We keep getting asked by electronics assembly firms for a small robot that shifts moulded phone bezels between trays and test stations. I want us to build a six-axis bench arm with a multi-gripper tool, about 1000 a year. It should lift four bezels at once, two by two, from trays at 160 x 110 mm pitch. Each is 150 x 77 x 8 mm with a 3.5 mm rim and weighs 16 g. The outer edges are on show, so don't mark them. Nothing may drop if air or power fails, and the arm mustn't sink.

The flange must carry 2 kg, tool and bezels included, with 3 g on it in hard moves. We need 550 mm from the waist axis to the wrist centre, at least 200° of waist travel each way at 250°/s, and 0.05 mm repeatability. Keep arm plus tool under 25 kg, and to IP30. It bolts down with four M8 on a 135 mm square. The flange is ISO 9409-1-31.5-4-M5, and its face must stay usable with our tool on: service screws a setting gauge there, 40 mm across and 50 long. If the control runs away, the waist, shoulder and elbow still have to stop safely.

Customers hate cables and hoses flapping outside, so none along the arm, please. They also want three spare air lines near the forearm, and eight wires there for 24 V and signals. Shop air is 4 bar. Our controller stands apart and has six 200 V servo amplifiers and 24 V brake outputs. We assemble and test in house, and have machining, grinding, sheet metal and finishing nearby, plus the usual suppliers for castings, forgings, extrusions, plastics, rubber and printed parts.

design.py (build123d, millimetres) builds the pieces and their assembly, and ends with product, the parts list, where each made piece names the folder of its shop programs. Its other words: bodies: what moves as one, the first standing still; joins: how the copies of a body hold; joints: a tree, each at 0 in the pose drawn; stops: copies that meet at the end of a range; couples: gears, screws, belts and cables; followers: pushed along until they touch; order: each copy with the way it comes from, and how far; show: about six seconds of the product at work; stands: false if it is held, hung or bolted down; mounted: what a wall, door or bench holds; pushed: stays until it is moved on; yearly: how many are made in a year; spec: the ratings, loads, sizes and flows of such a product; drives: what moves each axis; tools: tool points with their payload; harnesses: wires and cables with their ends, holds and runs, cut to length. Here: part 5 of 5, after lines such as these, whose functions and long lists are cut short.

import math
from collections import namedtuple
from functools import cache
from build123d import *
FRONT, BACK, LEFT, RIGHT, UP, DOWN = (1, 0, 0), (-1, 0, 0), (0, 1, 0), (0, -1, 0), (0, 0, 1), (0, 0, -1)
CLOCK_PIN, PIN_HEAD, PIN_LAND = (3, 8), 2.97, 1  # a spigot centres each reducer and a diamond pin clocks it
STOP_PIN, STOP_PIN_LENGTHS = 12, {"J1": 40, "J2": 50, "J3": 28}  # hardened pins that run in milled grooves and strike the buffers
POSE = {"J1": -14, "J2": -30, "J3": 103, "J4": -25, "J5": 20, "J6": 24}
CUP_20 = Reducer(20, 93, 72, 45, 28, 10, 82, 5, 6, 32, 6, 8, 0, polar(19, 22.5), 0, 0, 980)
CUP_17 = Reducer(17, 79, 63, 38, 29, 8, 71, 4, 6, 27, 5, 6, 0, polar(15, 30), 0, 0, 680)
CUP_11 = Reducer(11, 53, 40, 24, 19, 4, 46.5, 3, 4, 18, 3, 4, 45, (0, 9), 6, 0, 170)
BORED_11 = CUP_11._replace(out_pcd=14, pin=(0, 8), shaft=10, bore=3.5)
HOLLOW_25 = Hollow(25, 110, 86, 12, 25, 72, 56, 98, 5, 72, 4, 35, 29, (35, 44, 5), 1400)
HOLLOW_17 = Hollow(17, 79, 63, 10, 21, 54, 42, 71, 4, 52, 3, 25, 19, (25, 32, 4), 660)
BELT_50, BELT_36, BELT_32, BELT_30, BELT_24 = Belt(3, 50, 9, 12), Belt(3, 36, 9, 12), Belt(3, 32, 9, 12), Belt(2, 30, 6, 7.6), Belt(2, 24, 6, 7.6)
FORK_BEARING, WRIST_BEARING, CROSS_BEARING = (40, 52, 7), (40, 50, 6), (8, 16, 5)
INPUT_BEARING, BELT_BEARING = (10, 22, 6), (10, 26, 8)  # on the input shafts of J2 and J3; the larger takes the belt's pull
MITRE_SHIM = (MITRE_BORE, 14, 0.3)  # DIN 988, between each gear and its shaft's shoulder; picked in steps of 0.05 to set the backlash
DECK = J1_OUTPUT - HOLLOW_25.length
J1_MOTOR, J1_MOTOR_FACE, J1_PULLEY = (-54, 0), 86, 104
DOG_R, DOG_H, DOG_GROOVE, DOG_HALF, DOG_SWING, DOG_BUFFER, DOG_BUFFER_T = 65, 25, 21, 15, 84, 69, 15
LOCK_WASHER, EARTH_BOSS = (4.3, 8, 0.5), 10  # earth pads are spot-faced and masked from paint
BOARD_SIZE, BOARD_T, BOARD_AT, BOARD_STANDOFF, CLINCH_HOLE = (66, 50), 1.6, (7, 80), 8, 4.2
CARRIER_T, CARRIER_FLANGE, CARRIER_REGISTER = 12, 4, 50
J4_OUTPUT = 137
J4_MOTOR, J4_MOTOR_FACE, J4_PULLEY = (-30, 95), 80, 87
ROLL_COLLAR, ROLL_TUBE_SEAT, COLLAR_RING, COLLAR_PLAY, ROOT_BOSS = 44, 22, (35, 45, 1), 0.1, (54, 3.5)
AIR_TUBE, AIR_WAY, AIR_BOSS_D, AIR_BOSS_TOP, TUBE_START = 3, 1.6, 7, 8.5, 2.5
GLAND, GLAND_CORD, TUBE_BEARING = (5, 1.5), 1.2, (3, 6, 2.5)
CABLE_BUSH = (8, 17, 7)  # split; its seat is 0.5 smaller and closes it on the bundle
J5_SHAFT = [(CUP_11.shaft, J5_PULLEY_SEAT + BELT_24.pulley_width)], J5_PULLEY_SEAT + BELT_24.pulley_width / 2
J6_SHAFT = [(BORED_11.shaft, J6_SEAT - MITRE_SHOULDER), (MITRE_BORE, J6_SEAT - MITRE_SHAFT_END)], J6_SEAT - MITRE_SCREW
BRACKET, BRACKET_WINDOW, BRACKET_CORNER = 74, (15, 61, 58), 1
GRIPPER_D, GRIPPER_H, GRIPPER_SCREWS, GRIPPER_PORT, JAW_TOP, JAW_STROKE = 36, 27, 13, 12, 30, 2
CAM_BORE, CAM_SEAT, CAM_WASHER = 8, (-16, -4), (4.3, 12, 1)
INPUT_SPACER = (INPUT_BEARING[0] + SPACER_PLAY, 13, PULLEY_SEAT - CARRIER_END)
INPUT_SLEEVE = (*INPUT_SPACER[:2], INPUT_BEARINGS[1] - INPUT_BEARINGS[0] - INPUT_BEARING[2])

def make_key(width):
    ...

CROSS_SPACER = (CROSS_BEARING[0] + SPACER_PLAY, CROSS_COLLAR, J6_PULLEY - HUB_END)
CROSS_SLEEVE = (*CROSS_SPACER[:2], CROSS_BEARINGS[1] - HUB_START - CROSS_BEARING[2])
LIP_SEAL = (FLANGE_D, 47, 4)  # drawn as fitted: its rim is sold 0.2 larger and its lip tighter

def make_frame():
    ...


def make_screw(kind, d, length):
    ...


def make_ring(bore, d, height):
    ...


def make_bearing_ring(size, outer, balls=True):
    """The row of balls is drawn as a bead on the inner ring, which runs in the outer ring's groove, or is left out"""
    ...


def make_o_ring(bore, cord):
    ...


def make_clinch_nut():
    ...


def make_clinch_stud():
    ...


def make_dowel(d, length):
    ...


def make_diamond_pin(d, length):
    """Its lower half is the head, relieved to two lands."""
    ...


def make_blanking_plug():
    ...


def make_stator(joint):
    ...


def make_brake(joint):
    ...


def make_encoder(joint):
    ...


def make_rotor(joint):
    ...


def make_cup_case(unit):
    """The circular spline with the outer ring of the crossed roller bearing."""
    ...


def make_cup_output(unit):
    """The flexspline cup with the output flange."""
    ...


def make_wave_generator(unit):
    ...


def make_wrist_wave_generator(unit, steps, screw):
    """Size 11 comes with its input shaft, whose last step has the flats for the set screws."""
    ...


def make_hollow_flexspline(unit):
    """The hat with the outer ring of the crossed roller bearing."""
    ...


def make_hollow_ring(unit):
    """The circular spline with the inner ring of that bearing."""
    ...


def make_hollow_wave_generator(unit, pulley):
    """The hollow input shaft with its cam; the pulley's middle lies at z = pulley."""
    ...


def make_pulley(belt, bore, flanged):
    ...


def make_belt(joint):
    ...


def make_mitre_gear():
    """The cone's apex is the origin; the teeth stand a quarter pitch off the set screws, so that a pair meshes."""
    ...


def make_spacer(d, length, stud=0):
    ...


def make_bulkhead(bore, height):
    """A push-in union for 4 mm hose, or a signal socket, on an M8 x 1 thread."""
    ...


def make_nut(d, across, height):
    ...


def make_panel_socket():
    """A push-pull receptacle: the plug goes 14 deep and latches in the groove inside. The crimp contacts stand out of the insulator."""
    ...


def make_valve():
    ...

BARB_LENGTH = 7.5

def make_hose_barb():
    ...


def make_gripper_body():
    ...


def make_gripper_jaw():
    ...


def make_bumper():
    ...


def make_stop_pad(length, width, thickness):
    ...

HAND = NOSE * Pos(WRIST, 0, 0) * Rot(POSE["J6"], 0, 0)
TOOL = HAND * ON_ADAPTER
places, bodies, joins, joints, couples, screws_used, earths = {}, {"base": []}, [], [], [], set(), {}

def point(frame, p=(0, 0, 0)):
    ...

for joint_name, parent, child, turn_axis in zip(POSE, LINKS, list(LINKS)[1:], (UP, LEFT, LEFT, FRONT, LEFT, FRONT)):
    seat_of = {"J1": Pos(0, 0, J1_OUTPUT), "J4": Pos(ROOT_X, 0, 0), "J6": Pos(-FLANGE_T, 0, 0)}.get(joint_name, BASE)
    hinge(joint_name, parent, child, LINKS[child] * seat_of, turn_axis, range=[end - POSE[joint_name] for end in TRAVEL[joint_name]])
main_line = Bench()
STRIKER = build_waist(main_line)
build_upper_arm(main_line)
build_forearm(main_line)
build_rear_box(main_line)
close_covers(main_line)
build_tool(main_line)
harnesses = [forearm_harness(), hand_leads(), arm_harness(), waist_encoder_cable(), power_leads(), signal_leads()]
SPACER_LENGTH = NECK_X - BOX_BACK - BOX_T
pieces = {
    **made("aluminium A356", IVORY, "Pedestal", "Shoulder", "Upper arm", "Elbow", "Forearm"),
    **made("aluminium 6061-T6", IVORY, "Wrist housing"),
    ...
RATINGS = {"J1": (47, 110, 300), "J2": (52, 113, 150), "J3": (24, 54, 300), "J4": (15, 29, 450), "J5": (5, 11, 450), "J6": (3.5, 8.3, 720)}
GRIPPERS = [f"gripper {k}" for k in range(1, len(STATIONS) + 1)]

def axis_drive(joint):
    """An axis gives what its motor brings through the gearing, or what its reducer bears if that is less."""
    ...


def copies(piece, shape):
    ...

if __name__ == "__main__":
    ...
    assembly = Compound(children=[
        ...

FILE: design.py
        *copies("J1 circular spline", make_hollow_ring(HOLLOW_25)),  # J1 circular spline
        *copies("J1 flexspline", make_hollow_flexspline(HOLLOW_25)),  # J1 flexspline
        *copies("J1 wave generator", make_hollow_wave_generator(HOLLOW_25, J1_PULLEY + BELT_50.pulley_width / 2 - DECK)),  # J1 wave generator
        *copies("J1 input bearing inner ring", make_bearing_ring(HOLLOW_25.bearing, outer=False)),  # J1 input bearing inner ring
        *copies("J1 input bearing outer ring", make_bearing_ring(HOLLOW_25.bearing, outer=True)),  # J1 input bearing outer ring
        *copies("Pulley 50T bore 35", make_pulley(BELT_50, 35, flanged=True)),  # Pulley 50T bore 35
        *copies("J1 motor stator", make_stator("J1")),  # J1 motor stator
        *copies("J1 encoder", make_encoder("J1")),  # J1 encoder
        *copies("J1 motor rotor", make_rotor("J1")),  # J1 motor rotor
        *copies("Pulley 50T bore 11", make_pulley(BELT_50, 11, flanged=False)),  # Pulley 50T bore 11
        *copies("J1 belt", make_belt("J1")),  # J1 belt
        *copies("Stop pad", make_stop_pad(46, 14, 2)),  # Stop pad
        *copies("Stop pin", make_dowel(STOP_PIN, STOP_PIN_LENGTHS["J1"])),  # Stop pin
        *copies("Shoulder stop pin", make_dowel(STOP_PIN, STOP_PIN_LENGTHS["J2"])),  # Shoulder stop pin
        *copies("Elbow stop pin", make_dowel(STOP_PIN, STOP_PIN_LENGTHS["J3"])),  # Elbow stop pin
        *copies("Clocking pin", make_diamond_pin(*CLOCK_PIN)),  # Clocking pin
        *copies("Blanking plug", make_blanking_plug()),  # Blanking plug
        *copies("Cam washer", make_ring(*CAM_WASHER)),  # Cam washer
        *copies("Bumper", make_bumper()),  # Bumper
        *copies("Input bearing inner ring", make_bearing_ring(INPUT_BEARING, outer=False, balls=False)),  # Input bearing inner ring
        *copies("Input bearing outer ring", make_bearing_ring(INPUT_BEARING, outer=True, balls=False)),  # Input bearing outer ring
        *copies("Belt bearing inner ring", make_bearing_ring(BELT_BEARING, outer=False, balls=False)),  # Belt bearing inner ring
        *copies("Belt bearing outer ring", make_bearing_ring(BELT_BEARING, outer=True, balls=False)),  # Belt bearing outer ring
        *copies("Reducer O-ring", make_o_ring(CARRIER_REGISTER, 1.5)),  # Reducer O-ring
        *copies("J2 circular spline", make_cup_case(CUP_20)),  # J2 circular spline
        *copies("J2 flexspline", make_cup_output(CUP_20)),  # J2 flexspline
        *copies("J2 wave generator", make_wave_generator(CUP_20)),  # J2 wave generator
        *copies("Input spacer", make_ring(*INPUT_SPACER)),  # Input spacer
        *copies("Input sleeve", make_ring(*INPUT_SLEEVE)),  # Input sleeve
        *copies("Key 3x3", make_key(3)),  # Key 3x3
        *copies("Key 4x4", make_key(4)),  # Key 4x4
        *copies("Pulley 32T bore 10", make_pulley(BELT_32, 10, flanged=True)),  # Pulley 32T bore 10
        *copies("Fork bearing inner ring", make_bearing_ring(FORK_BEARING, outer=False)),  # Fork bearing inner ring
        *copies("Fork bearing outer ring", make_bearing_ring(FORK_BEARING, outer=True)),  # Fork bearing outer ring
        *copies("J2 motor stator", make_stator("J2")),  # J2 motor stator
        *copies("J2 encoder", make_encoder("J2")),  # J2 encoder
        *copies("J2 brake", make_brake("J2")),  # J2 brake
        *copies("J2 motor rotor", make_rotor("J2")),  # J2 motor rotor
        *copies("Pulley 32T bore 11", make_pulley(BELT_32, 11, flanged=False)),  # Pulley 32T bore 11
        *copies("J2 belt", make_belt("J2")),  # J2 belt
        *copies("J3 circular spline", make_cup_case(CUP_17)),  # J3 circular spline
        *copies("J3 flexspline", make_cup_output(CUP_17)),  # J3 flexspline
        *copies("J3 wave generator", make_wave_generator(CUP_17)),  # J3 wave generator
        *copies("J3 motor stator", make_stator("J3")),  # J3 motor stator
        *copies("J3 encoder", make_encoder("J3")),  # J3 encoder
        *copies("J3 brake", make_brake("J3")),  # J3 brake
        *copies("J3 motor rotor", make_rotor("J3")),  # J3 motor rotor
        *copies("Pulley 32T bore 8", make_pulley(BELT_32, 8, flanged=False)),  # Pulley 32T bore 8
        *copies("J3 belt", make_belt("J3")),  # J3 belt
        *copies("J5 circular spline", make_cup_case(CUP_11)),  # J5 circular spline
        *copies("J5 flexspline", make_cup_output(CUP_11)),  # J5 flexspline
        *copies("J5 wave generator", make_wrist_wave_generator(CUP_11, *J5_SHAFT)),  # J5 wave generator
        *copies("Pulley 24T bore 6", make_pulley(BELT_24, 6, flanged=True)),  # Pulley 24T bore 6
        *copies("J6 circular spline", make_cup_case(BORED_11)),  # J6 circular spline
        *copies("J6 flexspline", make_cup_output(BORED_11)),  # J6 flexspline
        *copies("J6 wave generator", make_wrist_wave_generator(BORED_11, *J6_SHAFT)),  # J6 wave generator
        *copies("Mitre gear", make_mitre_gear()),  # Mitre gear
        *copies("Gear shim", make_ring(*MITRE_SHIM)),  # Gear shim
        *copies("Lip seal", make_ring(*LIP_SEAL)),  # Lip seal
        *copies("Cross bearing inner ring", make_bearing_ring(CROSS_BEARING, outer=False, balls=False)),  # Cross bearing inner ring
        *copies("Cross bearing outer ring", make_bearing_ring(CROSS_BEARING, outer=True, balls=False)),  # Cross bearing outer ring
        *copies("Wrist bearing inner ring", make_bearing_ring(WRIST_BEARING, outer=False)),  # Wrist bearing inner ring
        *copies("Wrist bearing outer ring", make_bearing_ring(WRIST_BEARING, outer=True)),  # Wrist bearing outer ring
        *copies("Cross spacer", make_ring(*CROSS_SPACER)),  # Cross spacer
        *copies("Cross sleeve", make_ring(*CROSS_SLEEVE)),  # Cross sleeve
        *copies("Pulley 30T bore 8", make_pulley(BELT_30, 8, flanged=True)),  # Pulley 30T bore 8
        *copies("J5 motor stator", make_stator("J5")),  # J5 motor stator
        *copies("J5 encoder", make_encoder("J5")),  # J5 encoder
        *copies("J5 brake", make_brake("J5")),  # J5 brake
        *copies("J5 motor rotor", make_rotor("J5")),  # J5 motor rotor
        *copies("Pulley 24T bore 5", make_pulley(BELT_24, 5, flanged=False)),  # Pulley 24T bore 5
        *copies("J5 belt", make_belt("J5")),  # J5 belt
        *copies("J6 motor stator", make_stator("J6")),  # J6 motor stator
        *copies("J6 encoder", make_encoder("J6")),  # J6 encoder
        *copies("J6 brake", make_brake("J6")),  # J6 brake
        *copies("J6 motor rotor", make_rotor("J6")),  # J6 motor rotor
        *copies("Pulley 30T bore 5", make_pulley(BELT_30, 5, flanged=False)),  # Pulley 30T bore 5
        *copies("J6 belt", make_belt("J6")),  # J6 belt
        *copies("Hose barb", make_hose_barb()),  # Hose barb
        *copies("Tube bearing inner ring", make_bearing_ring(TUBE_BEARING, outer=False)),  # Tube bearing inner ring
        *copies("Tube bearing outer ring", make_bearing_ring(TUBE_BEARING, outer=True)),  # Tube bearing outer ring
        *copies("Cable bush", make_ring(*CABLE_BUSH)),  # Cable bush
        *copies("Collar ring", make_ring(*COLLAR_RING)),  # Collar ring
        *copies("J4 circular spline", make_hollow_ring(HOLLOW_17)),  # J4 circular spline
        *copies("J4 flexspline", make_hollow_flexspline(HOLLOW_17)),  # J4 flexspline
        *copies("J4 wave generator", make_hollow_wave_generator(HOLLOW_17, J4_OUTPUT - J4_PULLEY - BELT_36.pulley_width / 2)),  # J4 wave generator
        *copies("J4 input bearing inner ring", make_bearing_ring(HOLLOW_17.bearing, outer=False)),  # J4 input bearing inner ring
        *copies("J4 input bearing outer ring", make_bearing_ring(HOLLOW_17.bearing, outer=True)),  # J4 input bearing outer ring
        *copies("Pulley 36T bore 25", make_pulley(BELT_36, 25, flanged=True)),  # Pulley 36T bore 25
        *copies("Pulley 36T bore 8", make_pulley(BELT_36, 8, flanged=False)),  # Pulley 36T bore 8
        *copies("J4 motor stator", make_stator("J4")),  # J4 motor stator
        *copies("J4 encoder", make_encoder("J4")),  # J4 encoder
        *copies("J4 brake", make_brake("J4")),  # J4 brake
        *copies("J4 motor rotor", make_rotor("J4")),  # J4 motor rotor
        *copies("J4 belt", make_belt("J4")),  # J4 belt
        *copies("Box spacer", make_spacer(4, SPACER_LENGTH, 6)),  # Box spacer
        *copies("Hatch nut", make_clinch_nut()),  # Hatch nut
        *copies("Box earth stud", make_clinch_stud()),  # Box earth stud
        *copies("Earth lock washer", make_ring(*LOCK_WASHER)),  # Earth lock washer

        *copies("Power socket", make_panel_socket()),  # Power socket
        *copies("Signal socket", make_panel_socket()),  # Signal socket
        *copies("Earth nut", make_nut(4, 7, 3.2)),  # Earth nut
        *copies("Air union", make_bulkhead(4, 12)),  # Air union
        *copies("Union nut", make_nut(8, 10, 3)),  # Union nut
        *copies("Gripper valve", make_valve()),  # Gripper valve
        *copies("Hand socket", make_bulkhead(5, 8)),  # Hand socket
        *copies("Board standoff", make_ring(3, CLINCH_HOLE, BOARD_STANDOFF)),  # Board standoff
        *copies("Tube O-ring", make_o_ring(AIR_TUBE, GLAND_CORD)),  # Tube O-ring
        *copies("Port O-ring", make_o_ring(4, 1)),  # Port O-ring
        *copies("Gripper body", make_gripper_body()),  # Gripper body
        *copies("Gripper jaw", make_gripper_jaw()),  # Gripper jaw
        *copies("Frame", make_frame()),  # Frame
        *copies("M4x4 set screw", make_screw("set", 4, 4)),  # M4x4 set screw
        *copies("M5x20 cap screw", make_screw("cap", 5, 20)),  # M5x20 cap screw
        *copies("M4x10 button screw", make_screw("button", 4, 10)),  # M4x10 button screw
        *copies("M5x12 cap screw", make_screw("cap", 5, 12)),  # M5x12 cap screw
        *copies("M4x8 button screw", make_screw("button", 4, 8)),  # M4x8 button screw
        *copies("M4x8 cap screw", make_screw("cap", 4, 8)),  # M4x8 cap screw
        *copies("M4x16 cap screw", make_screw("cap", 4, 16)),  # M4x16 cap screw
        *copies("M3x6 button screw", make_screw("button", 3, 6)),  # M3x6 button screw
        *copies("M4x10 cap screw", make_screw("cap", 4, 10)),  # M4x10 cap screw
        *copies("M6x16 cap screw", make_screw("cap", 6, 16)),  # M6x16 cap screw
        *copies("M5x10 cap screw", make_screw("cap", 5, 10)),  # M5x10 cap screw
        *copies("M5x16 cap screw", make_screw("cap", 5, 16)),  # M5x16 cap screw
        *copies("M3x8 button screw", make_screw("button", 3, 8)),  # M3x8 button screw
        *copies("M3x12 button screw", make_screw("button", 3, 12)),  # M3x12 button screw
        *copies("M3x3 set screw", make_screw("set", 3, 3)),  # M3x3 set screw
        *copies("M3x8 cap screw", make_screw("cap", 3, 8)),  # M3x8 cap screw
        *copies("M3x10 cap screw", make_screw("cap", 3, 10)),  # M3x10 cap screw
        *copies("M3x12 countersunk screw", make_screw("countersunk", 3, 12)),  # M3x12 countersunk screw
        *copies("M3x16 cap screw", make_screw("cap", 3, 16)),  # M3x16 cap screw
        *copies("Earth stud screw", make_screw("cap", 4, 10)),  # Earth stud screw
        *copies("M2.5x8 cap screw", make_screw("cap", 2.5, 8)),  # M2.5x8 cap screw
        *copies("M2.5x5 button screw", make_screw("button", 2.5, 5)),  # M2.5x5 button screw
        *copies("M3x12 cap screw", make_screw("cap", 3, 12)),  # M3x12 cap screw
        *copies("M3x10 countersunk screw", make_screw("countersunk", 3, 10)),  # M3x10 countersunk screw
        *copies("M4x20 countersunk screw", make_screw("countersunk", 4, 20)),  # M4x20 countersunk screw
    ])

product = {
    "name": "Six-axis arm with four-gripper tool",
    "yearly": 1000,
    "pieces": pieces,
    "bodies": bodies,
    "joins": joins,
    "joints": joints,
    "couples": couples,
    "stops": [{"joint": "stop dog", "at": out * DOG_SWING, "between": ["Stop dog-1", f"Waist buffer-{k}"]} for k, out in ((1, -1), (2, 1))],
    "followers": [{"joint": "stop dog", "between": ["Stop dog-1", STRIKER], "pushed": True}],
    # A gripper's spring spreads each jaw with 12 N, so a frame stays held when air or power fails; air draws it in with 30 N.
    "drives": [axis_drive(joint) for joint in RATINGS]
              + [{"joint": name, "by": [f"Gripper body-{k}", f"Gripper jaw-{2 * k - 1}"], "rated": 12, "peak": 30, "speed": 40} for k, name in enumerate(GRIPPERS, 1)],
    "tools": [{"on": "Tool flange-1", "at": point(HAND), "payload_kg": 2}],
    "harnesses": harnesses,
    "order": main_line.steps,
    "show": [
        {"move": {"J1": -46, "J2": 55, "J3": 10, "J4": 25, "J5": 44, "J6": 66}, "seconds": 1.5},
        {"move": dict.fromkeys(GRIPPERS, -JAW_STROKE), "seconds": 0.3},
        {"move": dict.fromkeys(GRIPPERS, 0), "seconds": 0.3},
        {"move": {"J1": 14, "J2": 45, "J3": -128, "J4": 115, "J5": -60, "J6": -84}, "seconds": 1.6},
        {"move": {"J1": 84, "J2": 65, "J3": -15, "J4": 25, "J5": 59, "J6": 66}, "seconds": 1.6},
        {"move": dict.fromkeys(POSE, 0), "seconds": 1.5},
    ],
    "stands": False,
    "mounted": ["Pedestal-1"],
    # 19 kg for the arm; the tool's 1.8 kg is an estimate
    "spec": {"grams": 20800, "ip": 30, "loads": [{"on": "Tool flange-1", "newtons": 60, "way": list(DOWN), "at": point(TOOL, (BRACKET, 0, 0))}],  # the payload at 3 g, at the tool's centre of mass
             "mates": [["Tool flange-1", "PCD 31.5"], ["Pedestal-1", "holes 135"]],
             "flows": [{"of": "air", "bar": 4, "in": point(places["Hose barb"][0], (0, 0, BARB_LENGTH - 1)), "out": point(foot, (0, -GRIPPER_PORT, 4)), "bore": 1.5} for foot in places["Gripper body"]]},
}
